Our automation group equips the company's energy-equipment shops, about twenty lines a year. Each line needs a free-standing dot-peen marking station with its own table, for one standing operator.

Two kinds of work alternate through the day: steel collars, marked on the end face near their middle, and flat steel tags. Only one kind is marked at a time. Both places must stay set up, each with its own height setting. Changing from one to the other must need no tools. Taller parts with other fixtures will follow.

The operator must see the mark being made, shielded from chips. Text is typed at the station or sent by the line's host over RS-232. The shops have metal dust in the air and no compressed air at the lines.

| Need | Target or limit |
|---|---|
| Collars | 42 to 84 mm diameter, at least 12 mm thick |
| Tags | 100 × 50 × 2.5 mm |
| Later parts | up to 250 mm tall |
| Marking field | 60 × 25 mm |
| Dot grid | 0.1 mm or finer |
| Travel speed between dots | 100 mm/s |
| Dots in mild steel | 0.25 mm deep, 20 a second without pause |
| Load on each height-adjustable mounting | 150 N |
| Load on collar place / tag place | 200 N / 100 N |
| Hand force on any control, crank or handle | 100 N |
| Changeover | 5 minutes; at most 15 kg to lift |
| Floor space, without mains cord | 1200 × 750 mm |
| Height, everything raised | 2100 mm |
| Table surface above floor | 900 to 1150 mm |
| Mass | 150 kg |
| Supply | 230 V single phase, 300 W |
| Emergency stop | still works with one failed contact |

## Design

**Two places, one mark at a time**

Both places keep their own height, but only one marks at a time. Two complete marking heads would leave one always idle, with a second set of drives to feed and to stop. One head on a crossways beam would share a single height setting, so every change would lose it. I take two equal columns, 464 mm apart, and one head that hangs on either. The idle column keeps its carriage where it was set.

**Height by hand**

Height changes with the batch, not with the dot, so a crank will do. A motor would add a drive, its cable and a powered axis to guard. A Tr16 × 4 screw drives a carriage on two size 15 rails with four blocks. The travel is 270 mm.

The carriage weighs about 3 kg and carries 150 N, together 180 N. With a lead angle of 5.2° and friction of about 8.8°, the torque is 180 × 7 mm × tan 14° = 0.31 N m. A wave spring adds 0.1 N m of drag so that shaking does not turn the screw. At a 45 mm crank this is 0.41 / 0.045 = 9 N. The price is 67.5 turns for the full travel.

A 70 mm crank would need only 6 N. But in the last 9 mm of lift it would pass 5 mm behind the head's top plate, and in the last 47 mm its grip, with the hand round it, 26 mm behind the bow handle. Both could catch a finger, which needs 25 mm. The shorter crank leaves 30 mm at the plate and 51 mm at the bow.

A hand can also push 100 N. That is 4.5 N m, and 4500 / (7 × 0.249) = 2.6 kN in the screw. Two steel pillars at each end of the travel take this end on, and the top bearing is rated at 7 kN along its axis.

**Move the striker, not the work**

Moving the fixture under a fixed striker would mean accelerating 20 kg on the collar side. At 5 m/s² that takes 100 N. The striker with both its carriages and the Y drive is about 1.5 kg and takes 7.5 N, plus friction and the inertia of rotor and screw. So the slides sit in the head, Y hanging under X.

Each axis has a 0.42 N m stepper, a 1:1 toothed belt and a screw of 10 mm lead. At 57% efficiency the most it gives is 2π × 0.42 × 0.57 / 0.010 = 150 N. About half remains at 600 rpm, which is 100 mm/s. A full step is 10 / 200 = 0.05 mm.

The worst load on the guides is a pin caught in the work at stall. With the pin fully out, the X screw lies 242 mm above the tip: 150 N × 0.242 = 36 N m on a block that bears 58. The Y screw lies 154 mm above it: 23 N m of 36. One long miniature block per axis is therefore enough. Each axis has 3 mm beyond the field at both ends, and homes on an inductive sensor.

**A blow without air**

With no air at the line, a coil throws a steel core, Ø15.9 × 40, against a carbide pin, Ø4 × 60. Together they weigh 0.067 kg. At an estimated 1.35 m/s the blow is ½ × 0.067 × 1.35² = 61 mJ, which should leave a dot 0.3 mm deep. The stroke is 9 mm and a spring round the pin returns both.

Heat sets the pace. A full dot leaves an estimated 0.64 J in the coil, and the coil sheds 16 W: 16 / 0.64 = 25 dots a second. A sensor in the coil slows the marking when it gets hot.

**Carrying the head across**

The head should weigh about 6 kg, its cradle and guard 3 to 4 kg. Bolting that up while holding it is awkward, so weight comes first and screws second. A hook drops over the upper edge of the column's 12 mm adapter plate, and a 6 mm pin in a 6.1 mm hole sets it sideways. Four star knobs then draw it tight. For service, with the guard off, the head alone lifts off two sloped rests after its plug is pulled and three clamps are undone. It stands on its own foot frame, with the pin 0.8 mm clear of the bench.

A bent polycarbonate guard, 4 mm thick, closes the front and both sides.

**Collars and tags**

Collars lie on a step against a vee of about 119°. This brings the middles of all sizes from 42 to 84 mm into the 25 mm depth of the field. A 90° vee would spread them over 21 × 1.41 = 30 mm.

Tags lie flush in a nest on a drawer. It opens 115 mm, so the whole tag comes out 9.5 mm in front of the guard. The drawer has two blocks on each rail, and all four stay on the rails when it is open. Magnets hold it at both ends. Both fixtures bolt into 8 mm T-slots, ready for later ones.

**Table, controls and stopping**

The table is of 45 mm aluminium profile with a 10 mm laminate top at 1030 mm. The column bases are aluminium plate, pocketed from below, about 6 kg each; in steel the two would add some 22 kg.

Controller and button box stand on a shelf under the top. The controller is closed and fanless because of the dust: an estimated 14 W through about 0.3 m² of steel warms it by some 8 K. Brush strips close the column slots and a leather bellows closes the head.

The stop button has two opening contacts on a two-channel relay. That drops a contactor in the controller's feed and, separately, a relay on the board that feeds motors and coil.

**What twenty a year allows**

None of our own pieces is cast or moulded. Structural pieces are milled from aluminium plate, mostly in two set-ups, with open pockets and holes from few sides. The sheets of the head's cover, the controller and the button box are 1.5 mm steel, laser-cut and bent. The striker's round pieces are turned; core and guide are case-hardened. The head's tapered nose is printed in nylon.

The column body is the exception. Milled from solid, each would start as a 12 kg block, so it is an extrusion with its rail seats and ends milled in one set-up. At 23 m a year one run lasts long. Enclosure, rails, screws, motors, bearings, coil and switchgear are bought.

**Cables, assembly, service**

One hose feeds the head. It is clipped to the cradle's left end, clear of the crank, and hangs behind the table in a loop that reaches either column at full height. Columns, head and buttons carry no more than 24 V.

Frame, cabinet, shelf, controls and top go together first. Each column is built complete with its fixture and bolted down from below by two M10 screws. The head is built aside and hung last. The cabinet door opens to the left and needs free floor there.

**Against the brief**

- Collars: met, except for clamping the smallest. At the lower stop the pin is 4.8 mm above a 12 mm collar. The clamp screw reaches a 42 mm collar with only 0.4 mm left, but vee and screw post can sit 0.6 mm too far apart in their 6.6 mm holes. The screw must be 90 mm long instead of 80. The gap between vee and screw post is 81 mm, so larger collars go in from above, with the head cranked up about 10 mm.
- Tags: met; the head's foot clears the nest by 1 mm at the lower stop.
- Later parts: met, 329 mm under the raised foot.
- Field 60 × 25 mm and grid 0.05 mm: met. Speed of 100 mm/s, dot depth and rate: to be tested.
- Mounting load: met. 150 N at the pin's line is 21 N m, or 84 N on each block, which bears 17 kN. Fixture loads of 200 and 100 N: to be tested.
- Hand force: met at the travel stops and at the open drawer, where 100 N down on the pull puts 144 N on each front block, of 3.9 kN; buttons and other handles to be tested. Missed if someone cranks the head down onto a part: there is no slip clutch, and the nylon nose that carries the foot is not sized for 2.6 kN. The crank needs such a clutch, set above the 0.41 N m that lifting takes and below what the nose bears, which a load test has to show.
- Changeover: no tools; time and the estimated 10 kg to be tested.
- Floor space: met with the cabinet door shut, 1035 × 644 mm over feet and hose. Height: met, about 1830 mm at the raised hose. Table surface: met, 1030 mm.
- Mass: about 125 kg by the drawn volumes, to be weighed.
- Supply: the two 24 V units give up to 8.8 and 1.7 A, together 252 W, which leaves 48 W of the 300 for losses; to be tested. Typed and sent text: keyboard, screen and RS-232 port are there; the controller's program and the host's protocol must be settled and tried.
- Emergency stop: two channels, to be tested.
- Dust: missed at the controls. The button box is open by 5 mm at its two rear corners, and the controller by 0.8 mm along its front edge; the corners need welded-in strips, the edge a foam seal. The rest is closed off as above, except at the drawer's rails; a trial in shop dust must show whether they need covers.
- Sight: met, through the clear guard. Under the nose the rearmost dots show up to 38° from the horizontal: with eyes 1.6 m up, from 0.3 m in front of the table. Chips: missed. The guard has no interlock and leaves 64 mm open above the base, more when raised. Chips can get out there, and a hand can reach the striking pin. The guard needs a clear skirt for each fixture, changed by hand and cut out round the screw post or the drawer, that slides down at every height used, and switches on guard and skirt that cut motors and coil but leave the controller on; each collar then costs opening and closing the skirt and a new homing.

Also open: the axes run without encoders, so a lost step shows only at the next homing. The controller must home after each text and report any difference; the buyer has yet to say whether that is enough. In the motor mounts 1.1 mm of metal remains between a foot thread and the bearing seat; the thread must be 8 mm deep, drilled to 9.4 mm, which leaves 2.7 mm.

The model that follows has neither the clutch nor the skirts with their switches yet. Both must be made and tried before its release. The longer clamp screw, the shallower foot threads and the strips and seal against dust aren't in it either.

design.py (build123d, millimetres) builds the pieces and their assembly, and ends with product, the parts list, where each made piece names the folder of its shop programs. Its other words: bodies: what moves as one, the first standing still; joins: how the copies of a body hold; joints: a tree, each at 0 in the pose drawn; stops: copies that meet at the end of a range; couples: gears, screws, belts and cables; springs: their two ends; cables: drawn only; order: each copy with the way it comes from, and how far; show: about six seconds of the product at work; bends: pressed aside as the other moves; carries: the load of its use; yearly: how many are made in a year; spec: the ratings, loads, sizes and flows of such a product; drives: what moves each axis; tools: tool points with their payload. Part 1 of 5:

FILE: design.py
"""Two-column dot-peen marking station: profile table, two crank columns, one removable XY head, controls."""

import math
from collections import defaultdict
from functools import cache

from build123d import *


# ---------------------------------------------------------------- standards
UP, DOWN, FRONT, REAR, LEFT, RIGHT = (0, 0, 1), (0, 0, -1), (0, -1, 0), (0, 1, 0), (-1, 0, 0), (1, 0, 0)
PITCH = {3: 0.5, 4: 0.7, 5: 0.8, 6: 1.0, 8: 1.25, 10: 1.5, 12: 1.75}  # ISO metric coarse
TAP_DRILL = {3: 2.5, 4: 3.3, 5: 4.2, 6: 5.0, 8: 6.8, 10: 8.5, 12: 10.2}
CLEAR = {3: 3.4, 4: 4.5, 5: 5.5, 6: 6.6, 8: 9.0, 10: 11.0}
COUNTERBORE = {3: 6.2, 4: 8.0, 5: 9.5, 6: 11.0, 8: 15.0}
SINK = {3: 3.5, 4: 4.5, 5: 5.5, 6: 6.5, 8: 9.0}  # depth of a counterbore
CAP_HEAD = {3: 5.5, 4: 7.0, 5: 8.5, 6: 10.0, 8: 13.0, 10: 16.0}  # ISO 4762
BUTTON_HEAD = {3: 5.7, 4: 7.6, 5: 9.5, 6: 10.5, 8: 14.0}  # ISO 7380
SUNK_HEAD = 2.24  # ISO 10642, times the thread
KEY = {3: (2.5, 2), 4: (3, 2.5), 5: (4, 3), 6: (5, 4), 8: (6, 5), 10: (8, 6)}  # hexagon sockets: cap head, other heads
BEARINGS = {608: (8, 22, 7), 696: (6, 15, 5), 3201: (12, 32, 15.9)}
CLINCH = {3: (4.2, 6.3, 1.5)}  # self-clinching nuts: hole, body, height
NUTS = {3: (5.5, 2.4), 4: (7, 3.2), 5: (8, 4.7), 6: (10, 5.2), 12: (18, 10.8)}  # ISO 4032: flats, height
BUSHES = {5: 8, 8: 12}  # steel thread inserts: outside thread by inside thread
WASHERS = {5: (5.3, 10, 1), 6: (6.4, 12, 1.6)}  # ISO 7089
CLIPS = {6: (10, 1.2, 11, 16, 4.4), 8: (12, 1.4, 12, 18, 5.3), 13: (12, 1.4, 14.5, 20.5, 5.3)}  # P-clips by cable: width, band, from the cable to the screw and to the end, hole
STUD_D, STUD_L, LUG_T = 5, 20, 1.3  # self-clinching earth studs, flush outside, and their ring terminals
SHEET, BEND_R, RELIEF = 1.5, 1.5, 2  # all folded steel
EDGE_BREAK = 0.25  # on cut edges that a hand meets
BUTTON_HOLE, BUTTON_KEY = 22.3, (3.2, 13)  # IEC 60947-5-1; the key notch: width, reach from the centre

# ---------------------------------------------------------------- table (origin on the floor, under its middle)
TABLE_W, TABLE_D, TABLE_Z, BOARD_T = 1000, 580, 1030, 10
PROFILE, PROFILE_R, SLOT_LIP, PROFILE_CORE = 45, 4, 4.5, 6.8
SLOT_HALF = [(4.1, 0, 0.5), (4.1, 4.5, 0.5), (7.5, 4.5, 0.5), (7.5, 2.5, 0.5), (11, 2.5, 0.5), (11, 8.6, 1), (6.4, 13.2, 1)]  # across, depth, radius
VOID_AT, VOID = 16.8, 6.6  # corner hollows
LEG_Z0, LEG_THREAD, FOOT_STUD, FOOT_D, FOOT_H = 55, 38, 60, 80, 28
LEG_X, LEG_Y = (TABLE_W - PROFILE) / 2, (TABLE_D - PROFILE) / 2
LEG_L = TABLE_Z - BOARD_T - LEG_Z0
LONG_L, CROSS_L = TABLE_W - 2 * PROFILE, TABLE_D - 2 * PROFILE
SHELF_RAIL_TOP, LOW_RAIL_TOP = 795, 190
UPPER_Z, SHELF_Z, LOW_Z = (top - PROFILE / 2 for top in (TABLE_Z - BOARD_T, SHELF_RAIL_TOP, LOW_RAIL_TOP))
SHELF_TOP = SHELF_RAIL_TOP + BOARD_T
KEY_HOLE, CORE_SCREW_L = 7, 25
BEARER_Y = 100
BOX_BEARER_X, BOX_BEARER_L = -272.5, 370
POST_X = 232
BASE_BOLT_X, BASE_BOLT_Y, PLATE_WASHER = 130, 52, (40, 5)  # beside the rear bearer, so that the bolts clamp solid board
SHELF_SCREW_X = 380
APRON_W, APRON_D, APRON_T, APRON_Y, APRON_SCREWS = 310, 62, 8, -196, (-140, 0, 140)
SHELF_SCREWS = [(x, y) for x in (-SHELF_SCREW_X, SHELF_SCREW_X) for y in (-BEARER_Y, BEARER_Y)]
BASE_BOLTS = [post + x for post in (-POST_X, POST_X) for x in (-BASE_BOLT_X, BASE_BOLT_X)]
TOP_SCREWS = [(x, y) for x in BASE_BOLTS for y in (-BEARER_Y, BEARER_Y)]  # under the bases
HOSE_D, CORD_D, SHELF_CLIP, CORD_CLIP = 13, 8, (345, 222), (-383, 215)  # the clips' screws
BOND_X, CONTACT_WASHER = -200, (6.1, 18, 1.4)  # earth bonds on both back rails; the washer's teeth bite through the anodising

# ---------------------------------------------------------------- cabinet (origin under the middle of its floor; its door looks to the table's left, its x points to the front)
CAB_W, CAB_D, CAB_H, CAB_T, CAB_FLANGE = 356, 254, 406, 1.2, 20  # stock enclosure of 16 x 14 x 10 inches
CAB_AT = (-375, 55, LOW_RAIL_TOP)
DOOR_T, DOOR_SEAM, DOOR_RISE, DOOR_SWING, LOCK_X = 16, 1, 3, 90, 150  # DOOR_RISE: it swings clear of the rail under it
CAB_FRONT = DOOR_T + DOOR_SEAM - CAB_D / 2
HINGE_AT, HINGE_Z, HINGE_D, HINGE_L, HINGE_PIN = (-184, -120), (70, 336), 10, 20, 5
CAB_SCREW_X, CAB_SCREW_Y = 115, 102.5
PANEL, PANEL_Y, PANEL_STUDS = (300, 350, 2), 110, (270, 320)  # mounting plate
ISOLATOR_AT, ISOLATOR_PLATE, ISOLATOR_DEPTH = (-28, 298), 64, 52
NAME_PLATE, NAME_PLATE_AT = (125, 52, 1), (-5, 222)
DIN_L, DIN_W, DIN_H, DIN_SCREW_X, DIN_Z = 170, 35, 7.5, 70, (300, 160)  # EN 60715 top-hat rail
CAB_GLAND_Y, CAB_GLAND_Z = (-60, -20, 20, 60), 60
CAB_STUDS, DOOR_STUD = [(90, 130), (60, 130)], (-120, 130)  # earth studs inside and outside the side wall with the glands, and inside the door
DIN_UNITS = {"Breaker": (36, 85, 70, -64, 0), "Control supply": (40, 90, 100, -22, 0), "Safety relay": (22.5, 99, 114, 14, 0),
             "Contactor": (45, 77, 86, 52, 0), "Terminal row": (96, 48, 40, 0, 1)}  # width, height, depth, x, rail

# ---------------------------------------------------------------- button box (origin at the middle of its lower front edge)
BOX_W, BOX_D, BOX_H, BOX_LIP = 320, 85, 100, 24
BOX_AT = (165, -205, SHELF_TOP)
BUTTON_X0, BUTTON_PITCH, BUTTON_Z = -115, 43, 38
BUTTON_X = [BUTTON_X0 + k * BUTTON_PITCH for k in range(6)]
BOX_LID_SCREWS = [(x, z) for x in (-146, 146) for z in (20, 80)]
BOX_FLOOR_SCREWS = [(-120, 45), (120, 45)]
BOX_GLAND = (42, 55)
STRIP, STRIP_AT, STRIP_SCREWS = (250, 16, 14), (-8, 68), (-110, 110)  # terminal strip on the back wall
LEGEND_T = 1.5

# ---------------------------------------------------------------- controller (origin under the middle of its front wall)
CTRL_W, CTRL_D, CTRL_H, CTRL_NOSE, CTRL_SLOPE, CTRL_FOOT = 420, 300, 100, 16, 40, 6
CTRL_AT = (-210, -243, SHELF_TOP + CTRL_FOOT)
CTRL_CHEEK_X, CTRL_CHEEK_T = 204, 8
CTRL_SLOPE_L = (CTRL_H - SHEET - CTRL_NOSE) / math.sin(math.radians(CTRL_SLOPE))
CTRL_KNEE = CTRL_SLOPE_L * math.cos(math.radians(CTRL_SLOPE))
CTRL_BROW, CTRL_BOW = 7, 17  # the sloping face overhangs, with a bowed edge
CTRL_FLOOR_SCREWS, CTRL_TOP_SCREWS, CTRL_BACK_SCREW, CTRL_FACE_SCREW = (40, 260), (130, 280), 60, 25
CTRL_FEET = [(x, y) for x in (-180, 180) for y in (30, 270)]
SCREEN_X, KEYS_X, BEZEL_TOP, BEZEL_T, BEZEL_MARGIN = (-198, -78), (-70, 198), 118, 6, 10
MODULE_INSET, MODULE_V = 8, (16, 108)  # screws behind screen and keyboard
PSU, PSU_AT, PSU_HOLES = (215, 115, 30), (-90, 190), [(x, y) for x in (-75, 75) for y in (-25, 25)]
PCB_T, MAIN_BOARD, MAIN_BOARD_AT, MAIN_SPACER = 1.6, (140, 140), (127, 175), 10
MAIN_BOARD_HOLES = [(x, y) for x in (-65, 0, 65) for y in (-65, 65)] + [(-65, 0), (65, 0)]
MAIN_PLUGS = {"supply": (-63, -48), "head": (-26, 54), "buttons": (45, 60), "screen": (-17, -63), "serial": (15, -63), "keyboard": (46, -63)}
SOCKET_Z, INLET_X, INLET_CUT, INLET_PITCH = 60, -150, (47.5, 27.5), 40  # IEC 60320 C14
DSUB = {25: (47.04, 42.5), 9: (24.99, 20.5)}  # IEC 60807 by poles: screw pitch, cut-out length
DSUB_CUT_H, DSUB_FLANGE, DSUB_BOSS, DSUB_EAR, JACK_POST = 11.5, 1, 3.5, 7, 5
SOCKETS = {"D-sub 25 socket": (25, 70), "D-sub 9 socket": (9, 150), "Serial port": (9, 10)}  # for head, buttons and host: poles, x
PLUG_X = {poles: SOCKETS[f"D-sub {poles} socket"][1] for poles in DSUB}
TRAY_STUD, LID_STUD = (-100, 268), (-60, 268)

# ---------------------------------------------------------------- column (origin on the table top, on its middle line)
BASE_W, BASE_T, BASE_FRONT, BASE_BACK, BASE_TAIL_W, BASE_TAIL = 350, 25, -162, 128, 140, 223
BASE_POCKETS, BASE_POCKET_H = [((22, 160), (-147, -80)), ((22, 112), (-36, 95))], 15  # underneath, on both sides of the T-slots
TSLOT_W, TSLOT_LIP, TSLOT_UNDER, TSLOT_H, TSLOT_Y, TSLOT_END = 8, 7, 16, 7, -58, 60  # DIN 650, size 8
TSLOT_PLAY = 0.1  # within H12: a fixture's pins drop in by hand
COL_W, COL_FACE, COL_BACK, COL_WALL, COL_LIP, COL_MOUTH = 114, 135, 205, 4, 4, 71
COL_FOOT_T, COL_CAP_T, COL_H = 25, 22, 640
COL_Z0, COL_Z1 = BASE_T + COL_FOOT_T, COL_H - COL_CAP_T
COL_FOOT_W, COL_FOOT_Y = 124, (112, 210)
PORT_X, PORT_Y, PORT_BOSS, PORT_THREAD = 49.5, (143, 197), 15, 24
PORTS = [(x, y) for x in (-PORT_X, PORT_X) for y in PORT_Y]
COL_PIN, COL_PINS = (5, 20), [(-26, 198), (26, 198)]  # spring pins set foot and cap, and so the screw's bearings, on the body
Z_RAIL_X, Z_SEAT_Y, Z_SEAT_W, Z_SEAT_STOCK, Z_SHOULDER, Z_RAIL_L = 26, 191, 16, 0.5, (3, 2.5), 460  # each rail lies against a shoulder
Z_SCREW_Y, Z_LEAD, Z_TRAVEL, Z_LOWEST = 178, 4, 270, 212.5
Z_BLOCK_Z = (-72, 54)  # two blocks on each rail: the screw's 2.6 kN on the head's foot puts 1.6 kN on each, of 17 kN
Z_MIDDLE = Z_LOWEST + Z_TRAVEL / 2 + sum(Z_BLOCK_Z) / 2
Z_DRAWN = {"left": 267, "right": 215}  # height of the carriage's origin
RAILS = {"Z": dict(w=15, h=15, waist=11, pitch=60, screw=4, hole=4.5, head=7.5, sink=5.3, top=28, gap=4.3, wide=34, long=61.4, steel=39.4, bx=26, by=26, deep=5),
         "X": dict(w=15, h=10, waist=12.6, pitch=40, screw=3, hole=3.5, head=6, sink=4.5, top=16, gap=4, wide=32, long=58.8, steel=43.4, bx=25, by=25, deep=4),
         "Y": dict(w=12, h=8, waist=10, pitch=25, screw=3, hole=3.5, head=6, sink=4.5, top=13, gap=3, wide=27, long=45.4, steel=32.4, bx=20, by=20, deep=3.5),
         "drawer": dict(w=12, h=8, waist=10, pitch=25, screw=3, hole=3.5, head=6, sink=4.5, top=13, gap=3, wide=27, long=34.7, steel=21.7, bx=15, by=20, deep=3.5)}
GROOVE, GROOVE_PLAY = {"X": 3, "Y": 1, "drawer": 1}, 0.05  # the miniature rails lie in milled grooves
STOP_X, STOP_L, STOP_STUD = 30, 60, 9  # two pillars on the foot and two under the cap take the screw's 2.6 kN end on
COVER_W, COVER_T, COVER_SLOT, COVER_SLOT_Z, COVER_SEAT, COVER_SCREW_X, BRUSH_W = 78, 2, 14, (62, 528), 4, 25, 12
TONGUE_W, TONGUE_H, TONGUE_Y, TONGUE_SCREWS = 10, 70, 129, (-24, 0, 24)
CARRIAGE_W, CARRIAGE_T = 88, 10
CARRIAGE_Z = (COL_Z0 + STOP_L - Z_LOWEST, COL_Z1 - STOP_L - Z_LOWEST - Z_TRAVEL)
CARRIAGE_BACK = Z_SEAT_Y - RAILS["Z"]["top"]
STOPS = [(x, CARRIAGE_BACK - CARRIAGE_T / 2 - 1) for x in (-STOP_X, STOP_X)]
Z_NUT, Z_NUT_AT, Z_NUT_HOLES = (34, 30, 34), 5, (25, 20)
SADDLE_W, SADDLE_H, SADDLE_Y = 124, 94, (117, 131)
ADAPTER_W, ADAPTER_Z, ADAPTER_T, ADAPTER_R, ADAPTER_HOLES = 200, (-70, 100), 12, 8, (104, 75)
HANG_SCREWS, HANG_PIN_HOLE = [(x, z) for x in (-86, 86) for z in (-35, 65)], (6.1, 8)  # in both adapter plates, for the cradle's knobs and pin
FRICTION_D, FRICTION_BORE, FRICTION_T, FRICTION_PCD = 54, 20.5, 5, 42
WAVE, WAVE_H, SHIM = (20.3, 28, 0.3), 0.9, (20, 28, 0.5)  # wave spring, 1.8 high when free, and DIN 988 shim: 40 N give 0.1 N m of drag
CRANK_R, CRANK_HUB, CRANK_END, CRANK_T, CRANK_FLAT, CRANK_BOSS = 45, 44, 16, 14, 5, (19.9, 17)  # CRANK_R: its end passes 30 behind the raised head's top plate
CRANK_GAP = WAVE_H + SHIM[2]
CRANK_Z = COL_H + FRICTION_T + CRANK_GAP
RULE_Y, RULE_Z, RULE_W, RULE_T, RULE_STEP = 145, (60, 440), 12, 1, 10  # read against the saddle's lower edge

# ---------------------------------------------------------------- cradle, guard and head (in the right column's frame)
CRADLE_W, CRADLE_T, CRADLE_Z0, CRADLE_TOP = 330, 10, 168, 375
CRADLE_NOTCH = (144, 30)  # room for the fingers under the crank at full height
CRADLE_Y = SADDLE_Y[0] - ADAPTER_T - CRADLE_T
GUARD_T, GUARD_R, GUARD_Y, GUARD_Z0, GUARD_KNOBS, GUARD_HOLE = 4, 8, (-44, 114), 92, (187, 272, 363), 7
STAR_STUD = 20
CLAMPS = [(124, 268), (-124, 318), (-124, 232)]
CRADLE_CLIP = (-142, 295)  # the hose clip's screw
HOOK_W, HOOK_H, HOOK_LET_IN, HOOK_SCREW_X, HOOK_PIN_OUT, DOWEL_D = 120, 16, 1, 40, 5, 6  # the cradle hangs on either adapter plate's upper edge
HOOK_Z = Z_DRAWN["right"] + ADAPTER_Z[1]
LIP_T, LIP_H, LIP_PLAY, LIP_LEAD_IN = 7, 10, 0.3, 3  # of the hook and of the head's rests
REST_W, REST_H, REST_SLOPE, REST_PLAY, REST_SCREW_X = 48, 22, 9, 0.1, 10  # the head's lower ears stand on two rests, whose slopes centre it
SPINDLE_D, SPINDLE_L, SPINDLE_SEAT, SPINDLE_SEAT_L, SPINDLE_THREAD_L, SPINDLE_PIN = 20, 55, 12, 38, 19, 20
WHEEL_D, WHEEL_T, WHEEL_HUB, WHEEL_L, KNOB_D, KNOB_T, KNOB_NECK, PIN_D = 78, 14, 30, 40, 34, 14, 24, 4
HEAD_W, HEAD_FRONT, HEAD_Z, HEAD_R = 142, -24, (195, 378), 10
PLATE_T = 10
HEAD_BACK = CRADLE_Y - PLATE_T
HEAD_INSIDE = HEAD_W / 2 - SHEET
BACK_PLATE_W, EAR_R = 144, 14
CHEEK_T, CHEEK_FRONT, CHEEK_SCREW_Z, RED_BACK, RED_SCREW_Y = 6, 36, (215, 322), 48, 42
TOP_WING_W, TOP_WING_Y, TOP_SCREW_X = 160, 51, (-45, 0, 45)
HEAD_TOP = HEAD_Z[1] + PLATE_T
BOW_D, BOW_SPAN, BOW_H, BOW_R, BOW_Y = 20, 136, 62, 36, 62  # 51 clear of the crank's grip
LOOP_D, LOOP_SPAN, LOOP_H, LOOP_Y = 10, 30, 97, 15
LUG, LUG_Z0, LUG_SCREW_Y = (14, 46, 54), 338, 6
LUG_X = HEAD_W / 2 + 0.5  # the red cover slides out between the lugs
PLUG_AT, PLUG_HOLE, PLUG_PITCH = (47, 37), 20, 19.8  # M23 panel socket
HEAD_BOARD, HEAD_BOARD_AT, HEAD_SPACER, HEAD_BOARD_HOLES = (66, 50), (22, 8), 6, [(-29, -21), (29, 21)]
HEAD_PLUGS = {"cable": (23, -3), "X sensor": (-18, -19), "X motor": (-4.5, -19), "Y motor": (10, -19), "Y sensor": (-18, 19), "coil sensor": (-7, 19), "coil": (6, 18)}
NOSE_Z0, NOSE_W0, NOSE_FRONT0, NOSE_WALL, NOSE_WINDOW = 133, 126, -15, 3, (112, 78)
NOSE_SCREWS = [(x * way, z) for x, z in ((55, 146), (59, 181)) for way in (-1, 1)]
STAND_W, STAND_Y, STAND_Z, STAND_WINDOW_W, STAND_WINDOW_Y = 140, (-36, 95), (86.5, 94.5), 84, (-24, 64)
STAY_T, STAY_Y, STAY_SCREW_Y, STAY_FOOT, STAY_SCREW_X, STAY_KNEE, STAY_SCREW_Z, STAY_TOP = 2, (-8, 68), (5, 55), (43, 59), 49, 130, 154, 165

# ---------------------------------------------------------------- X and Y slides
X_TRAVEL, Y_TRAVEL, OVERTRAVEL, STROKE, LEAD = 60, 25, 3, 9, 10  # the marking window, and the room from each of its edges to the stop
STYLUS_Y, FLANGE_Z = 36.5, 175  # middle of the marking window; underside of the striker's flange
MOTOR, MOTOR_L, MOTOR_PITCH, MOTOR_PILOT, MOTOR_SHAFT = 42.3, 40, 31, 22, 24  # NEMA 17
MOTOR_AT, MOTOR_SLIDE = (-14, 48), 2  # from the screw's axis: 50 apart, for a belt of 70 teeth
MOUNT_U, MOUNT_V, MOUNT_FEET, MOUNT_PINS, MOUNT_PIN = (-42, 14), (-22, 71), (-36, 7), (-14, 0), (2.5, 16)  # spring pins set the screws' bearings in line
SENSOR_U, SENSOR_OUT = -21, 2.5  # it sees its target 1.5 outside the window, 1.5 before the stop
CLIP_U, BUNDLE_D = -5, 6  # the leads that travel with X are clipped to the Y mount's top edge
SUPPORT_HALF, SUPPORT_FEET = 14, (-7, 7)
PULLEY_TEETH, PULLEY_OD, PULLEY_L, PULLEY_HUB_L, PULLEY_Z, BELT_TEETH = 20, 12.22, 16, 7, PLATE_T + 1, 70  # GT2
SCREW_D, NUT_D, NUT_L, NUT_FLANGE, NUT_PITCH = 10, 14, 14, (18, 30, 6), 22
RECESS = 0.5  # bearings lie this far under the inner faces
PRESSURE_D, PRESSURE_L, PRESSURE_KEY = 16, 4.5, 10
NUT_ALL = NUT_L + NUT_FLANGE[2]
X_RANGE, Y_RANGE = X_TRAVEL + 2 * OVERTRAVEL, Y_TRAVEL + 2 * OVERTRAVEL
X_SPAN, Y_SPAN = X_RANGE + NUT_ALL, Y_RANGE + NUT_ALL
Y_SPAN_Y = (STYLUS_Y - Y_SPAN / 2, STYLUS_Y + Y_SPAN / 2)
Y_CARRIAGE_X, Y_CARRIAGE_D, Y_CARRIAGE_Z = (-25, 24), 42, FLANGE_Z + 4
Y_RAIL_X, Y_RAIL_L, Y_SCREW_X = -10, 78, 15
Y_RAIL_Z = Y_CARRIAGE_Z + PLATE_T + RAILS["Y"]["top"]
Y_MOUNT_Z, Y_MOUNT_T, Y_MOUNT_D, Y_NOTCH_X = Y_RAIL_Z - GROOVE["Y"], 9, 80, 2
Y_SCREW_Z = Y_MOUNT_Z + Y_MOUNT_T - MOUNT_V[0]
BRACKET_SCREWS = [(18, -0.5), (18, 6.5)]
X_RAIL_Z, X_RAIL_L, X_SCREW_Z, X_NUT_X = 265, 125, 320, 8
X_RAIL_Y = HEAD_BACK + GROOVE["X"]
X_SCREW_Y = HEAD_BACK + MOUNT_V[0]
X_SPAN_X = (X_NUT_X - X_SPAN / 2, X_NUT_X + X_SPAN / 2)
LUG_U = (-26, 16)  # the blocks that carry the nuts reach past the sensors

# ---------------------------------------------------------------- striker (origin on the underside of its flange)
FLANGE, FLANGE_T, FLANGE_PITCH, FLANGE_HOLE, SPIGOT_D, SPIGOT_H, OUTLET_W = 40, 4, 32, 3.2, 23.5, 3.5, 15
SPIGOT_SEAT = (SPIGOT_D + 0.1, SPIGOT_H + 0.2)
STRIKER_D, SUPPORT_L, STRIKER_L, BODY_ROOF, BODY_BORE, BODY_THREAD = 38, 8.5, 60.7, 4, 35, 36
BODY_SCREWS, WIRE_HOLE = [(-15, 0), (15, 0), (0, 15)], (0, -14.5)
COIL_L, COIL_BORE = 40, 18.5
SLEEVE_D, SLEEVE_BORE, SLEEVE_L, SLEEVE_COLLAR = 18, 16, 25, 20
VENT_D, VENT_X = 2.5, 4.5  # lets air in behind the core
CORE_D, CORE_L, CORE_RECESS, RECESS_R, CORE_POCKET = 15.9, 40, (8, 10), 0.5, (5.3, 17)
POLE_D, GUIDE_RIM, CONE, SPRING_BORE, SPRING_SEAT, SEAL_GROOVE = 18.2, 1, (16, 6, 16), 6.2, -60, (33.6, 2)
SEAL_LEAD_IN, SEAL_LEAD_ANGLE, SEAL_EDGE_R, SEAL_LAND = 1, 20, (0.2, 1), 35.8  # the body's mouth eases the O-ring in, to ISO 3601-2; the guide's land lies inside it
MOUTH_Z = GUIDE_RIM - STRIKER_L
SEAL_Z = (MOUTH_Z + SEAL_LEAD_IN, MOUTH_Z + SEAL_LEAD_IN + SEAL_GROOVE[1])
GUIDE_FLATS, GUIDE_FLATS_H = 17, 5  # a socket reaches them through the stand frame
STYLUS_D, STYLUS_L, STYLUS_HEAD, STYLUS_OUT = 4, 60, (7, 4), 11
STYLUS_TOP = STYLUS_L - STRIKER_L - CONE[2] - STYLUS_OUT
CORE_Z0 = STYLUS_TOP - CORE_RECESS[1]
CORE_Z1 = CORE_Z0 + CORE_L
COIL_Z1 = -SUPPORT_L - BODY_ROOF
COIL_Z0 = COIL_Z1 - COIL_L
CUSHION = 3  # cord of the O-ring over the core
SPRING_WIRE, SPRING_D, SPRING_COILS, SPRING_FREE = 0.5, 5.6, 16, 36
SPRING_FITTED = STYLUS_TOP - STYLUS_HEAD[1] - SPRING_SEAT

# ---------------------------------------------------------------- fixtures (in their column's frame)
SUB_W, SUB_T, SUB_Y, SUB_SCREW_X, SUB_EAR = 190, 12, (-150, 90), 118, 12  # its screws stand beside the drawer
SUB_TOP = BASE_T + SUB_T
SUB_KEYS, SUB_KEY_L = [(-80, TSLOT_Y), (80, TSLOT_Y), (0, -125)], 18  # three pins in the T-slots square it to the head
BAR_T, FRONT_BAR_H, FRONT_BAR_SCREWS, REAR_BAR, REAR_BAR_SCREW_X = 12, 23, (-80, 0, 80), (60, 30), 20
DRAWER_W, DRAWER_T, DRAWER_Y, DRAWER_TRAVEL, DRAWER_RAIL_X = 210, 18, (-100, 75), 115, 60
DRAWER_RAIL_Z = SUB_TOP - GROOVE["drawer"]
DRAWER_Z = DRAWER_RAIL_Z + RAILS["drawer"]["top"]
DRAWER_RAIL_L = DRAWER_Y[1] - SUB_Y[0]
DRAWER_BLOCK_Y = (-16, 52)
KEEPER, KEEPER_SCREW_X, KEEPER_MAGNET_X = (40, 12, 10), 10, 14  # steel block under the drawer: it ends the travel, where two magnets hold it
FASCIA_W, FASCIA_T, FASCIA_SCREW_X = 176, 6, 80
PULL_D, PULL_SPAN, PULL_H, PULL_R = 10, 124, 38, 16
NEST_W, NEST_T, NEST_Y, NEST_SCREWS, NEST_DOWELS = 196, 16, (-58, 72), [(x, y) for x in (-86, 86) for y in (-44, 58)], [(-86, 7), (86, 7)]
NEST_Z = DRAWER_Z + DRAWER_T
NEST_SLOT = 2  # the second dowel stands in a slot
TAG, TAG_PLAY, TAG_LEAD_IN, TAG_MAGNET_X = (100, 50, 2.5), 0.2, 1, 42  # it lies flush; magnets outside the marking window
MAGNET, SMALL_MAGNET, CATCH_X = (10, 4), (6, 3), 8
FINGER_W, FINGER_OPEN, FINGER_UNDER, FINGER_H = 24, 20, 8, 10
JIG, JIG_AT, JIG_R, JIG_SCREW_X = (150, 180, 25), (23, -32), 14, 58
JIG_THREAD = 14  # under vee block and post
JIG_TOP, JIG_AXIS_X = BASE_T + JIG[2], -JIG_AT[0]
JIG_TAIL = (27, 124)  # its corner, behind the vee block
# collars of 42 to 84 lie on the vee block's step with their middles in the marking window; 11 thick or more, the pin comes within 6 of them
VEE, VEE_STEP, VEE_JAW, VEE_DEPTH, VEE_Y = (90, 75, 31), 18, 30, 14, 121  # VEE_Y: its back
POST, POST_Y, VEE_SCREW_X, POST_SCREW_X, JIG_SCREW_H = (50, 30, 32), -5, 32, 16, 25
JIG_SCREW_L, JIG_SCREW_OUT = 80, 38


# ================================================================ modelling aids
ON_TOP = (Align.CENTER, Align.CENTER, Align.MIN)
HANGING = (Align.CENTER, Align.CENTER, Align.MAX)


def pose(point, way=UP, across=None):
    """A place whose z axis points along way."""
    return Plane(origin=point, z_dir=way, x_dir=across or (RIGHT if abs(way[0]) < 0.5 else REAR)).location


def on(way, points):
    """Places on a face that looks along way."""
    return Locations(*[pose(point, way) for point in points])


def grid(pitch_a, pitch_b, a=0, b=0):
    return [(a + i * pitch_a / 2, b + k * pitch_b / 2) for i in (-1, 1) for k in (-1, 1)]


def upright(y):
    """A sketch plane (x, z) at y; it extrudes toward the front."""
    return Plane.XZ.offset(-y)


def span(size, middle=0):
    return middle - size / 2, middle + size / 2


def slab(xs, ys, zs, mode=Mode.ADD):
    with Locations((sum(xs) / 2, sum(ys) / 2, sum(zs) / 2)):
        Box(abs(xs[1] - xs[0]), abs(ys[1] - ys[0]), abs(zs[1] - zs[0]), mode=mode)


def rod(d, z0, z1, mode=Mode.ADD):
    with Locations((0, 0, (z0 + z1) / 2)):
        Cylinder(d / 2, abs(z1 - z0), mode=mode)


def drilled(d, depth):
    Cylinder(d / 2, depth, align=HANGING, mode=Mode.SUBTRACT)


def tapped(size, depth):
    """A blind thread; the tap drill goes three pitches deeper."""
    drilled(size, depth)
    drilled(TAP_DRILL[size], depth + 3 * PITCH[size])


def counterbored(size, through, sink=None):
    drilled(CLEAR[size], through)
    drilled(COUNTERBORE[size], sink or SINK[size])


def countersunk(size, through):
    drilled(CLEAR[size], through)
    Cone(size / 2, SUNK_HEAD * size / 2, (SUNK_HEAD - 1) * size / 2, align=HANGING, mode=Mode.SUBTRACT)


def hexagon(flats, z0, z1, mode=Mode.ADD):
    add(extrude(Plane.XY.offset(z0) * Face(Wire.make_polygon([Vector(flats / math.sqrt(3), 0).rotate(Axis.Z, 60 * k) for k in range(6)])), z1 - z0, mode=Mode.PRIVATE), mode=mode)


def outline(corners):
    """A face through corners (x, y) or (x, y, radius)."""
    turns = []
    for before, here, after in zip(corners[-1:] + corners[:-1], corners, corners[1:] + corners[:1]):
        point, radius = Vector(here[:2]), here[2] if len(here) > 2 else 0
        back, ahead = (Vector(before[:2]) - point).normalized(), (Vector(after[:2]) - point).normalized()
        half = math.radians(back.get_angle(ahead)) / 2
        reach = radius / math.tan(half)
        turns.append((point + back * reach, radius and point + (back + ahead).normalized() * (radius / math.sin(half) - radius), point + ahead * reach))
    edges = []
    for (start, middle, end), following in zip(turns, turns[1:] + turns[:1]):
        if middle:
            edges.append(Edge.make_three_point_arc(start, middle, end))
        if (following[0] - end).length > 1e-6:
            edges.append(Edge.make_line(end, following[0]))
    return Face(Wire(edges))


def oblong(xs, ys, radius=0):
    return [(xs[0], ys[0], radius), (xs[1], ys[0], radius), (xs[1], ys[1], radius), (xs[0], ys[1], radius)]


def mirrored(right_half):
    """The corners of an outline that is symmetric about x = 0."""
    return right_half + [(-corner[0], *corner[1:]) for corner in reversed(right_half)]


def folded(line, thickness=SHEET, radius=BEND_R):
    """The corners of a bent sheet's section; line is one of its faces, and the metal lies to the left of it."""
    ways = [(Vector(b) - Vector(a)).normalized() for a, b in zip(line, line[1:])]
    near, far = [], []
    for point, before, after in zip(line, ways[:1] + ways, ways + ways[-1:]):
        turn = before.cross(after).Z
        across = Vector(point) + (before + after).rotate(Axis.Z, 90) * (thickness / (1 + before.dot(after)))
        radii = (0, 0) if abs(turn) < 1e-9 else (radius + thickness, radius) if turn > 0 else (radius, radius + thickness)
        near.append((*point, radii[0]))
        far.append((across.X, across.Y, radii[1]))
    return near + far[::-1]


def prism(plane, corners, amount, mode=Mode.ADD):
    """Sketches the corners on the plane and extrudes them along its normal."""
    extrude(plane * outline(corners), amount, dir=plane.z_dir, mode=mode)


def turned(half_section, mode=Mode.ADD):
    """Revolves corners (r, z) or (r, z, radius) about z."""
    revolve(Plane.XZ * outline(half_section), Axis.Z, mode=mode)


def rail_holes(size, length):
    pitch = RAILS[size]["pitch"]
    count = int((length - 10) // pitch) + 1
    return [(k - (count - 1) / 2) * pitch for k in range(count)]


# ================================================================ table
def profile_section():
    """Outline and corner hollows of the slotted profile."""
    half = PROFILE / 2
    side = [(-half, -half, PROFILE_R)] + [(-u, d - half, r) for u, d, r in SLOT_HALF] + [(u, d - half, r) for u, d, r in reversed(SLOT_HALF)]
    corners = [(x * c - y * s, x * s + y * c, r) for c, s in ((1, 0), (0, 1), (-1, 0), (0, -1)) for x, y, r in side]
    return corners, [oblong(span(VOID, x), span(VOID, y), 1) for x, y in grid(2 * VOID_AT, 2 * VOID_AT)]


@cache
def profile(length, edge=EDGE_BREAK):
    """Both ends are deburred as they leave the saw."""
    corners, hollows = profile_section()
    with BuildPart() as bar:
        with BuildSketch(Plane.XY.offset(-length / 2)):
            add(outline(corners))
            add([outline(hollow) for hollow in hollows], mode=Mode.SUBTRACT)
            Circle(PROFILE_CORE / 2, mode=Mode.SUBTRACT)
        extrude(amount=length)
        if edge:
            chamfer([line for end in bar.faces().filter_by(Axis.Z) for line in end.outer_wire().edges()], edge)
    return bar.part


def frame_rail(length, cross_holes=(), ends=(DOWN, UP)):
    """A length of profile, tapped for the core screws and drilled across along y."""
    with BuildPart() as rail:
        add(profile(length))
        for way in ends:
            with on(way, [(0, 0, way[2] * length / 2)]):
                drilled(8, CORE_SCREW_L)
        for z in cross_holes:
            with on(REAR, [(0, PROFILE / 2, z)]):
                drilled(KEY_HOLE, PROFILE)
    return rail.part


def make_leg():
    levels = [z - LEG_Z0 - LEG_L / 2 for z in (LOW_Z, SHELF_Z, UPPER_Z)]
    with BuildPart() as leg:
        add(profile(LEG_L))
        with on(REAR, [(0, PROFILE / 2, z) for z in levels]):
            drilled(KEY_HOLE, PROFILE)
        with on(RIGHT, [(PROFILE / 2, 0, z) for z in levels]):
            drilled(KEY_HOLE, PROFILE)
        with on(DOWN, [(0, 0, -LEG_L / 2)]):
            tapped(12, LEG_THREAD)
    return leg.part


def make_long_rail():
    return frame_rail(LONG_L)


def make_low_rail():
    return frame_rail(LONG_L, [BOX_BEARER_X])


def make_cross_rail():
    return frame_rail(CROSS_L, [-BEARER_Y, BEARER_Y])


def make_box_bearer():
    return frame_rail(BOX_BEARER_L, ends=[UP])


def make_table_top():
    with BuildPart() as top:
        prism(Plane.XY, oblong(span(TABLE_W), span(TABLE_D), PROFILE_R), -BOARD_T)
        with Locations(*TOP_SCREWS):
            countersunk(6, BOARD_T)
        with Locations(*[(x, BASE_BOLT_Y) for x in BASE_BOLTS]):
            drilled(CLEAR[10], BOARD_T)
        with Locations(*[(POST_X + x, APRON_Y) for x in APRON_SCREWS]):
            drilled(CLEAR[6], BOARD_T)
    return top.part


def make_shelf():
    with BuildPart() as shelf:
        prism(Plane.XY, oblong(span(LONG_L - 2), span(CROSS_L - 2), PROFILE_R), -BOARD_T)
        with Locations(*SHELF_SCREWS):
            countersunk(6, BOARD_T)
        with Locations(*[(BOX_AT[0] + x, BOX_AT[1] + y) for x, y in BOX_FLOOR_SCREWS], SHELF_CLIP, CORD_CLIP):
            drilled(CLEAR[5], BOARD_T)
    return shelf.part


def make_apron():
    with BuildPart() as apron:
        prism(Plane.XY, oblong(span(APRON_W), span(APRON_D), 3), APRON_T)
        with Locations(*[(x, 0, APRON_T) for x in APRON_SCREWS]):
            drilled(CLEAR[6], APRON_T)
    return apron.part


# ================================================================ cabinet
CAB_CORNERS = grid(2 * CAB_SCREW_X, 2 * CAB_SCREW_Y)
DIN_SCREWS = [(x, z) for x in (-DIN_SCREW_X, DIN_SCREW_X) for z in DIN_Z]
PANEL_POSTS = grid(*PANEL_STUDS, 0, CAB_H / 2)
CAB_INSIDE, STUD_OUT = CAB_W / 2 - CAB_T, STUD_L - SHEET
GLAND_PLAY = 0.3


def keyed_hole(depth):
    drilled(BUTTON_HOLE, depth)
    slab(span(BUTTON_KEY[0]), (0, BUTTON_KEY[1]), (-depth, 0), Mode.SUBTRACT)


def make_cabinet_body():
    """As it is sold, with the holes for glands, earth studs and isolator punched to order."""
    x, y = HINGE_AT
    with BuildPart() as body:
        prism(upright(CAB_D / 2), oblong(span(CAB_W), (0, CAB_H), 2 * CAB_T), CAB_D / 2 - CAB_FRONT)
        prism(upright(CAB_D / 2 - CAB_T), oblong(span(2 * CAB_INSIDE), (CAB_T, CAB_H - CAB_T), CAB_T), CAB_D / 2 - CAB_FRONT - 2 * CAB_T, Mode.SUBTRACT)
        prism(upright(CAB_FRONT + CAB_T), oblong(span(CAB_W - 2 * CAB_FLANGE), (CAB_FLANGE, CAB_H - CAB_FLANGE), 4), CAB_T, Mode.SUBTRACT)
        leaf = [(x - HINGE_D / 2, y - HINGE_D / 2, 4.9), (x + HINGE_D / 2, y - HINGE_D / 2, 4.9), (x + HINGE_D / 2, CAB_FRONT), (-CAB_W / 2, CAB_FRONT), (-CAB_W / 2, y + 25), (x - HINGE_D / 2, y + 15)]
        for z in HINGE_Z:
            prism(Plane.XY.offset(z), leaf, -HINGE_L)
            with Locations((x, y, z)):
                rod(HINGE_PIN, 0, HINGE_L - 2)
        with on(FRONT, [(u, PANEL_Y + PANEL[2], z) for u, z in PANEL_POSTS]):
            rod(12, PANEL_Y + PANEL[2] - CAB_D / 2 + CAB_T, 0)
            rod(STUD_D, 0, 10)
        with on(LEFT, [(-CAB_W / 2, *point) for point in CAB_STUDS]):
            drilled(STUD_D, CAB_T)
        with Locations(*[(u, v, CAB_T) for u, v in CAB_CORNERS]):
            drilled(CLEAR[6], CAB_T)
        with on(LEFT, [(-CAB_W / 2, v, CAB_GLAND_Z) for v in CAB_GLAND_Y]):
            drilled(20 + GLAND_PLAY, CAB_T)
        with on(RIGHT, [(CAB_W / 2, *ISOLATOR_AT)]):
            keyed_hole(CAB_T)
    return body.part


def make_cabinet_door():
    """It lifts off its pins."""
    (x, y), inside = HINGE_AT, CAB_T - CAB_D / 2
    with BuildPart() as door:
        prism(upright(CAB_FRONT - DOOR_SEAM), oblong(span(CAB_W), (DOOR_RISE, CAB_H - DOOR_RISE), 2 * CAB_T), DOOR_T)
        prism(upright(CAB_FRONT), oblong(span(2 * CAB_INSIDE), span(CAB_H - 2 * (DOOR_RISE + CAB_T), CAB_H / 2), CAB_T), CAB_FRONT - inside, Mode.SUBTRACT)
        for inset, mode in ((8, Mode.ADD), (12, Mode.SUBTRACT)):  # gasket
            prism(upright(CAB_FRONT), oblong(span(CAB_W - 2 * inset), (inset, CAB_H - inset), 16 - inset), CAB_FRONT - inside, mode)
        for z in HINGE_Z:
            prism(Plane.XY.offset(z), [(x - HINGE_D / 2, y - HINGE_D / 2, 4.9), (-CAB_W / 2, y - HINGE_D / 2), (-CAB_W / 2, y + HINGE_D / 2), (x - HINGE_D / 2, y + HINGE_D / 2, 4.9)], HINGE_L)
            with on(DOWN, [(x, y, z)]):
                drilled(HINGE_PIN + 0.2, HINGE_L - 1)
        with on(FRONT, [(LOCK_X, -CAB_D / 2, CAB_H / 2)]):
            rod(26, 0, 4)
            rod(16, 0, 4, Mode.SUBTRACT)
            slab(span(3), span(12), (0, 3))
        with on(REAR, [(DOOR_STUD[0], inside, DOOR_STUD[1])]):
            rod(STUD_D, 0, STUD_OUT)
    return door.part


def make_mounting_plate():
    with BuildPart() as plate:
        prism(upright(PANEL_Y), oblong(span(PANEL[0]), span(PANEL[1], CAB_H / 2), 4), -PANEL[2])
        with on(FRONT, [(x, PANEL_Y, z) for x, z in PANEL_POSTS]):
            drilled(CLEAR[STUD_D], PANEL[2])
        with on(FRONT, [(x, PANEL_Y, z) for x, z in DIN_SCREWS]):
            drilled(4, PANEL[2])  # M4
    return plate.part


def make_name_plate():
    with BuildPart() as plate:
        prism(Plane.XY, oblong(span(NAME_PLATE[0]), span(NAME_PLATE[1]), 2), NAME_PLATE[2])
    return plate.part


# ================================================================ button box
def make_button_housing():
    x, corner, top = BOX_W / 2, SHEET + BEND_R + RELIEF, BOX_H - SHEET
    with BuildPart() as housing:
        prism(upright(BOX_D - corner), folded([(-x, top), (-x, 0), (x, 0), (x, top)]), BOX_D - SHEET - 2 * corner)
        prism(Plane.YZ.offset(corner - x), folded([(BOX_D / 2, 0), (BOX_D, 0), (BOX_D, top)]), BOX_W - 2 * corner)
        prism(Plane.XY.offset(corner), folded([(x - BOX_LIP, SHEET), (x, SHEET), (x, BOX_D / 2)]), top - corner - RELIEF)
        prism(Plane.XY.offset(corner), folded([(-x, BOX_D / 2), (-x, SHEET), (BOX_LIP - x, SHEET)]), top - corner - RELIEF)
        with on(FRONT, [(u, SHEET, z) for u, z in BOX_LID_SCREWS]):
            drilled(CLINCH[3][0], SHEET)
        with Locations(*[(u, y, SHEET) for u, y in BOX_FLOOR_SCREWS]):
            drilled(CLEAR[5], SHEET)
        with on(REAR, [(STRIP_AT[0] + u, BOX_D, STRIP_AT[1]) for u in STRIP_SCREWS]):
            drilled(CLINCH[3][0], SHEET)
        with on(RIGHT, [(x, *BOX_GLAND)]):
            drilled(25 + GLAND_PLAY, SHEET)
    return housing.part


def make_button_panel():
    with BuildPart() as panel:
        prism(Plane.YZ.offset(-BOX_W / 2), folded([(BOX_D, BOX_H), (0, BOX_H), (0, 0.5)]), BOX_W)
        with on(FRONT, [(x, 0, BUTTON_Z) for x in BUTTON_X]):
            keyed_hole(SHEET)
        with on(FRONT, [(x, 0, z) for x, z in BOX_LID_SCREWS]):
            drilled(CLEAR[3], SHEET)
    return panel.part


# ================================================================ controller
SLOPE = Plane(Location((0, 0, CTRL_NOSE), (CTRL_SLOPE, 0, 0)))  # the cheeks' sloping edge: x across, y up the slope
FACE = SLOPE.offset(SHEET)
MODULE_SCREWS = [[(x, v) for x in (xs[0] + MODULE_INSET, xs[1] - MODULE_INSET) for v in MODULE_V] for xs in (SCREEN_X, KEYS_X)]
MODULE_WINDOWS = [((xs[0] + 2 * MODULE_INSET, xs[1] - 2 * MODULE_INSET), (MODULE_V[0] + 8, MODULE_V[1] - 8)) for xs in (SCREEN_X, KEYS_X)]


def beyond_bow(margin):
    """What lies in front of the face's bowed edge, moved up the slope by margin."""
    x, v = CTRL_W / 2, margin - CTRL_BROW
    ends = [(x, v), (x, v - 40), (-x, v - 40), (-x, v)]
    return Face(Wire([Edge.make_three_point_arc((-x, v), (0, v - CTRL_BOW), (x, v))] + [Edge.make_line(a, b) for a, b in zip(ends, ends[1:])]))


def make_controller_tray():
    with BuildPart() as tray:
        prism(Plane.YZ.offset(-CTRL_W / 2), folded([(0, CTRL_NOSE - 1), (0, 0), (CTRL_D, 0), (CTRL_D, CTRL_H - SHEET - 0.3)]), CTRL_W)
        with on(DOWN, [(x, y, 0) for x in (-CTRL_CHEEK_X, CTRL_CHEEK_X) for y in CTRL_FLOOR_SCREWS] + [(MAIN_BOARD_AT[0] + x, MAIN_BOARD_AT[1] + y, 0) for x, y in MAIN_BOARD_HOLES]):
            drilled(CLEAR[3], SHEET)
        with on(DOWN, [(PSU_AT[0] + x, PSU_AT[1] + y, 0) for x, y in PSU_HOLES]):
            drilled(CLEAR[4], SHEET)
        with on(REAR, [(x, CTRL_D, CTRL_BACK_SCREW) for x in (-CTRL_CHEEK_X, CTRL_CHEEK_X)]):
            drilled(CLEAR[3], SHEET)
        prism(upright(CTRL_D), oblong(span(INLET_CUT[0], INLET_X), span(INLET_CUT[1], SOCKET_Z), 1), SHEET, Mode.SUBTRACT)
        with on(REAR, [(INLET_X, CTRL_D, z) for z in span(INLET_PITCH, SOCKET_Z)]):
            drilled(CLINCH[3][0], SHEET)
        with Locations((*TRAY_STUD, SHEET)):
            drilled(STUD_D, SHEET)
        for poles, x in SOCKETS.values():
            pitch, cut = DSUB[poles]
            prism(upright(CTRL_D), oblong(span(cut, x), span(DSUB_CUT_H, SOCKET_Z), 2), SHEET, Mode.SUBTRACT)
            with BuildSketch(upright(CTRL_D)):  # the jack posts pass through the ends of this slot
                with Locations((x, SOCKET_Z)):
                    SlotCenterToCenter(pitch, 3.2)
            extrude(amount=SHEET, mode=Mode.SUBTRACT)
    return tray.part


def make_controller_cheek():
    y0, y1, top = SHEET, CTRL_D - SHEET, CTRL_H - SHEET
    with BuildPart() as cheek:
        corners = [(y0, SHEET, 3), (y1, SHEET, 3), (y1, top), (CTRL_KNEE, top, 4), (y0, CTRL_NOSE + y0 * math.tan(math.radians(CTRL_SLOPE)))]
        prism(Plane.YZ.offset(-CTRL_CHEEK_T / 2), corners, CTRL_CHEEK_T)
        with on(DOWN, [(0, y, SHEET) for y in CTRL_FLOOR_SCREWS]):
            tapped(3, 8)
        with on(UP, [(0, y, top) for y in CTRL_TOP_SCREWS]):
            tapped(3, 8)
        with on(REAR, [(0, y1, CTRL_BACK_SCREW)]):
            tapped(3, 8)
        with Locations(SLOPE.location * Pos(0, CTRL_FACE_SCREW)):
            tapped(3, 8)
    return cheek.part


def make_controller_cover(edge=EDGE_BREAK):
    tip = SLOPE.from_local_coords((0, -CTRL_BROW - CTRL_BOW - 1))
    with BuildPart() as cover:
        prism(Plane.YZ.offset(-CTRL_W / 2), folded([(tip.Y, tip.Z), (CTRL_KNEE, CTRL_H - SHEET), (CTRL_D, CTRL_H - SHEET)]), CTRL_W)
        extrude(FACE * beyond_bow(0), SHEET, dir=-FACE.z_dir, mode=Mode.SUBTRACT)
        if edge:
            bow, *_, rear = cover.faces().sort_by(Axis.Y)
            chamfer((cover.faces().filter_by(Axis.X) + [bow, rear]).edges(), edge)
        for window in MODULE_WINDOWS:
            prism(FACE, oblong(*window, 3), -SHEET, Mode.SUBTRACT)
        with Locations(*[FACE.location * Pos(x, v) for x, v in sum(MODULE_SCREWS, [(-CTRL_CHEEK_X, CTRL_FACE_SCREW), (CTRL_CHEEK_X, CTRL_FACE_SCREW)])]):
            drilled(CLEAR[3], SHEET)
        with Locations(*[(x, y, CTRL_H) for x in (-CTRL_CHEEK_X, CTRL_CHEEK_X) for y in CTRL_TOP_SCREWS]):
            drilled(CLEAR[3], SHEET)
        with Locations((*LID_STUD, CTRL_H)):
            drilled(STUD_D, SHEET)
    return cover.part


def bare_board(size, holes):
    with BuildPart() as board:
        prism(Plane.XY, oblong(span(size[0]), span(size[1])), PCB_T)
        with Locations(*[(x, y, PCB_T) for x, y in holes]):
            drilled(3.2, PCB_T)
    return board.part


def make_main_board():
    return bare_board(MAIN_BOARD, MAIN_BOARD_HOLES)


def make_head_board():
    return bare_board(HEAD_BOARD, HEAD_BOARD_HOLES)


# ================================================================ column
FRICTION_SCREWS = [(FRICTION_PCD / 2 * math.cos(a), FRICTION_PCD / 2 * math.sin(a)) for a in map(math.radians, (45, 135, 225, 315))]
Z_BLOCKS = [(x, z) for x in (-Z_RAIL_X, Z_RAIL_X) for z in Z_BLOCK_Z]
Z_BLOCK_SCREWS = [point for x, z in Z_BLOCKS for point in grid(RAILS["Z"]["by"], RAILS["Z"]["bx"], x, z)]
COL_PIN_HOLE = (COL_PIN[0], COL_PIN[1] / 2 + 2)
Z_NUT_SCREWS = grid(*Z_NUT_HOLES, 0, Z_NUT_AT)
COVER_SCREW_Z = COL_H - COL_CAP_T / 2

def make_base():
    x, floor = BASE_W / 2, BASE_T - TSLOT_LIP - TSLOT_H
    with BuildPart() as base:
        prism(Plane.XY, mirrored([(x, BASE_FRONT, 6), (x, BASE_BACK, 6), (BASE_TAIL_W / 2, BASE_BACK, 12), (BASE_TAIL_W / 2, BASE_TAIL, 6)]), BASE_T)
        for width, top in ((TSLOT_W + TSLOT_PLAY, BASE_T), (TSLOT_UNDER, BASE_T - TSLOT_LIP)):
            slab((-x, x), span(width, TSLOT_Y), (floor, top), Mode.SUBTRACT)
            slab(span(width), (BASE_FRONT, TSLOT_END), (floor, top), Mode.SUBTRACT)
            with Locations((0, TSLOT_END)):
                rod(width, floor, top, Mode.SUBTRACT)
        for side in (-1, 1):
            for xs, ys in BASE_POCKETS:
                prism(Plane.XY, oblong([side * u for u in xs], ys, 10), BASE_POCKET_H, Mode.SUBTRACT)
        with on(DOWN, [(u, y, 0) for u, y in PORTS]):
            counterbored(8, BASE_T)
        with on(DOWN, [(u, BASE_BOLT_Y, 0) for u in (-BASE_BOLT_X, BASE_BOLT_X)]):
            tapped(10, 17)
    return base.part


def make_column_foot():
    with BuildPart() as foot:
        prism(Plane.XY.offset(BASE_T), oblong(span(COL_FOOT_W), COL_FOOT_Y, 6), COL_FOOT_T)
        with Locations(*[(x, y, COL_Z0) for x, y in PORTS]):
            drilled(CLEAR[8], COL_FOOT_T)
        with Locations((0, Z_SCREW_Y, COL_Z0)):
            drilled(12, COL_FOOT_T)  # H7, for the bush
        with Locations(*[(x, y, COL_Z0) for x, y in STOPS]):
            tapped(6, STOP_STUD + 2)
        with Locations(*[(x, y, COL_Z0) for x, y in COL_PINS]):
            drilled(*COL_PIN_HOLE)
        groove = span(3.2, COL_FACE - COVER_T + 1.4)  # the cover stands in it
        prism(Plane.XY.offset(COL_Z0), oblong(span(COVER_W + 4), groove, 1.6), -COVER_SEAT - 0.5, Mode.SUBTRACT)
    return foot.part


def column_section(stock=0):
    """stock: what the extrusion has on the rails' seats and shoulders."""
    x, inner, boss, floor = COL_W / 2, COL_W / 2 - COL_WALL, COL_W / 2 - PORT_BOSS, COL_BACK - 5
    flank, seat, crest = Z_RAIL_X + RAILS["Z"]["w"] / 2, Z_SEAT_Y - stock, Z_SEAT_Y - Z_SHOULDER[1]
    rib = [(flank + Z_SHOULDER[0], floor, 2), (flank + Z_SHOULDER[0], crest), (flank - stock, crest), (flank - stock, seat), (flank - Z_SEAT_W, seat), (flank - Z_SEAT_W, floor, 2)]
    return mirrored([(x, COL_BACK, 3), (x, COL_FACE, 3), (COL_MOUTH / 2, COL_FACE, 0.5), (COL_MOUTH / 2, COL_FACE + COL_LIP, 0.5), (boss, COL_FACE + COL_LIP, 1),
                     (boss, COL_FACE + PORT_BOSS, 4), (inner, COL_FACE + PORT_BOSS, 2), (inner, COL_BACK - PORT_BOSS, 2), (boss, COL_BACK - PORT_BOSS, 4), (boss, floor, 2), *rib])


def make_column_body():
    """Foot and cap seat on its ends, which are milled square to the rails' seats."""
    with BuildPart() as body:
        with BuildSketch(Plane.XY.offset(COL_Z0)):
            add(outline(column_section()))
            with Locations(*PORTS):
                Circle(TAP_DRILL[8] / 2, mode=Mode.SUBTRACT)
        extrude(amount=COL_Z1 - COL_Z0)
        for way, z in ((DOWN, COL_Z0), (UP, COL_Z1)):
            with on(way, [(x, y, z) for x, y in PORTS]):
                drilled(8, PORT_THREAD)  # M8
            with on(way, [(x, y, z) for x, y in COL_PINS]):
                drilled(*COL_PIN_HOLE)
        with on(REAR, [(x, COL_BACK, Z_MIDDLE + z) for x in (-Z_RAIL_X, Z_RAIL_X) for z in rail_holes("Z", Z_RAIL_L)]):
            drilled(4, COL_BACK - Z_SEAT_Y)  # M4
    return body.part


def make_column_cap():
    with BuildPart() as cap:
        prism(Plane.XY.offset(COL_Z1), oblong(span(COL_W), (COL_FACE, COL_BACK), 3), COL_CAP_T)
        with Locations(*[(x, y, COL_H) for x, y in PORTS]):
            drilled(CLEAR[8], COL_CAP_T)
        with Locations((0, Z_SCREW_Y, COL_H)):
            drilled(BEARINGS[3201][1], BEARINGS[3201][2])
            drilled(27, COL_CAP_T)
            with Locations(*FRICTION_SCREWS):
                tapped(4, 12)
        with on(FRONT, [(x, COL_FACE, COVER_SCREW_Z) for x in (-COVER_SCREW_X, COVER_SCREW_X)]):
            tapped(4, 8)
        with on(DOWN, [(x, y, COL_Z1) for x, y in STOPS]):
            tapped(6, STOP_STUD + 2)
        with on(DOWN, [(x, y, COL_Z1) for x, y in COL_PINS]):
            drilled(*COL_PIN_HOLE)
    return cap.part


def make_column_cover(edge=EDGE_BREAK):
    with BuildPart() as cover:
        prism(upright(COL_FACE), oblong(span(COVER_W), (COL_Z0 - COVER_SEAT, COL_H), 1), COVER_T)
        prism(upright(COL_FACE), oblong(span(COVER_SLOT), COVER_SLOT_Z, COVER_SLOT / 2), COVER_T, Mode.SUBTRACT)
        if edge:
            chamfer(cover.faces().sort_by(Axis.Y)[0].edges(), edge)
        with on(REAR, [(x, COL_FACE, COVER_SCREW_Z) for x in (-COVER_SCREW_X, COVER_SCREW_X)]):
            drilled(CLEAR[4], COVER_T)
    return cover.part


def rule_ticks():
    """Height and length of each tick; every fifth is long."""
    return [(k * RULE_STEP, 3 if k % 5 else 6) for k in range(1, (RULE_Z[1] - RULE_Z[0]) // RULE_STEP)]


def make_rule(edge=EDGE_BREAK):
    with BuildPart() as rule:
        prism(Plane.XY, oblong(span(RULE_W), (0, RULE_Z[1] - RULE_Z[0]), 1), RULE_T)
        if edge:
            chamfer(rule.faces().sort_by(Axis.Z)[-1].edges(), edge)
        with BuildSketch(Plane.XY.offset(RULE_T)):
            add([outline(oblong((1 - RULE_W / 2, 1 - RULE_W / 2 + length), span(0.2, y))) for y, length in rule_ticks()])
        extrude(amount=-0.3, mode=Mode.SUBTRACT)
    return rule.part


def make_z_carriage():
    front = CARRIAGE_BACK - CARRIAGE_T
    with BuildPart() as carriage:
        prism(upright(CARRIAGE_BACK), oblong(span(CARRIAGE_W), CARRIAGE_Z, 3), CARRIAGE_T)
        slab(span(TONGUE_W - 0.1), (TONGUE_Y, front), span(TONGUE_H))
        with on(FRONT, [(x, front, z) for x, z in Z_BLOCK_SCREWS + Z_NUT_SCREWS]):
            counterbored(4, CARRIAGE_T)
        with on(FRONT, [(0, TONGUE_Y, z) for z in TONGUE_SCREWS]):
            tapped(5, 13)
    return carriage.part


def make_saddle():
    with BuildPart() as saddle:
        prism(upright(SADDLE_Y[1]), oblong(span(SADDLE_W), span(SADDLE_H), 5), SADDLE_Y[1] - SADDLE_Y[0])
        slab(span(TONGUE_W), (TONGUE_Y, SADDLE_Y[1]), span(SADDLE_H), Mode.SUBTRACT)
        with on(FRONT, [(0, SADDLE_Y[0], z) for z in TONGUE_SCREWS]):
            counterbored(5, SADDLE_Y[1] - SADDLE_Y[0])
        with on(FRONT, [(x, SADDLE_Y[0], z) for x, z in grid(*ADAPTER_HOLES)]):
            drilled(6, SADDLE_Y[1] - SADDLE_Y[0])  # M6
    return saddle.part


def make_adapter_plate():
    with BuildPart() as plate:
        prism(upright(SADDLE_Y[0]), oblong(span(ADAPTER_W), ADAPTER_Z, ADAPTER_R), ADAPTER_T)
        with on(FRONT, [(x, SADDLE_Y[0] - ADAPTER_T, z) for x, z in grid(*ADAPTER_HOLES)]):
            counterbored(6, ADAPTER_T)
        with on(FRONT, [(x, SADDLE_Y[0] - ADAPTER_T, z) for x, z in HANG_SCREWS]):
            drilled(CLEAR[5], ADAPTER_T)
        with Locations((0, SADDLE_Y[0] - ADAPTER_T / 2, ADAPTER_Z[1])):
            CounterSinkHole(HANG_PIN_HOLE[0] / 2, HANG_PIN_HOLE[0] / 2 + 1, HANG_PIN_HOLE[1], 90)
    return plate.part


def make_friction_plate():
    with BuildPart() as plate:
        rod(FRICTION_D, 0, FRICTION_T)
        with Locations((0, 0, FRICTION_T)):
            drilled(FRICTION_BORE, FRICTION_T)
            with Locations(*FRICTION_SCREWS):
                countersunk(4, FRICTION_T)
    return plate.part
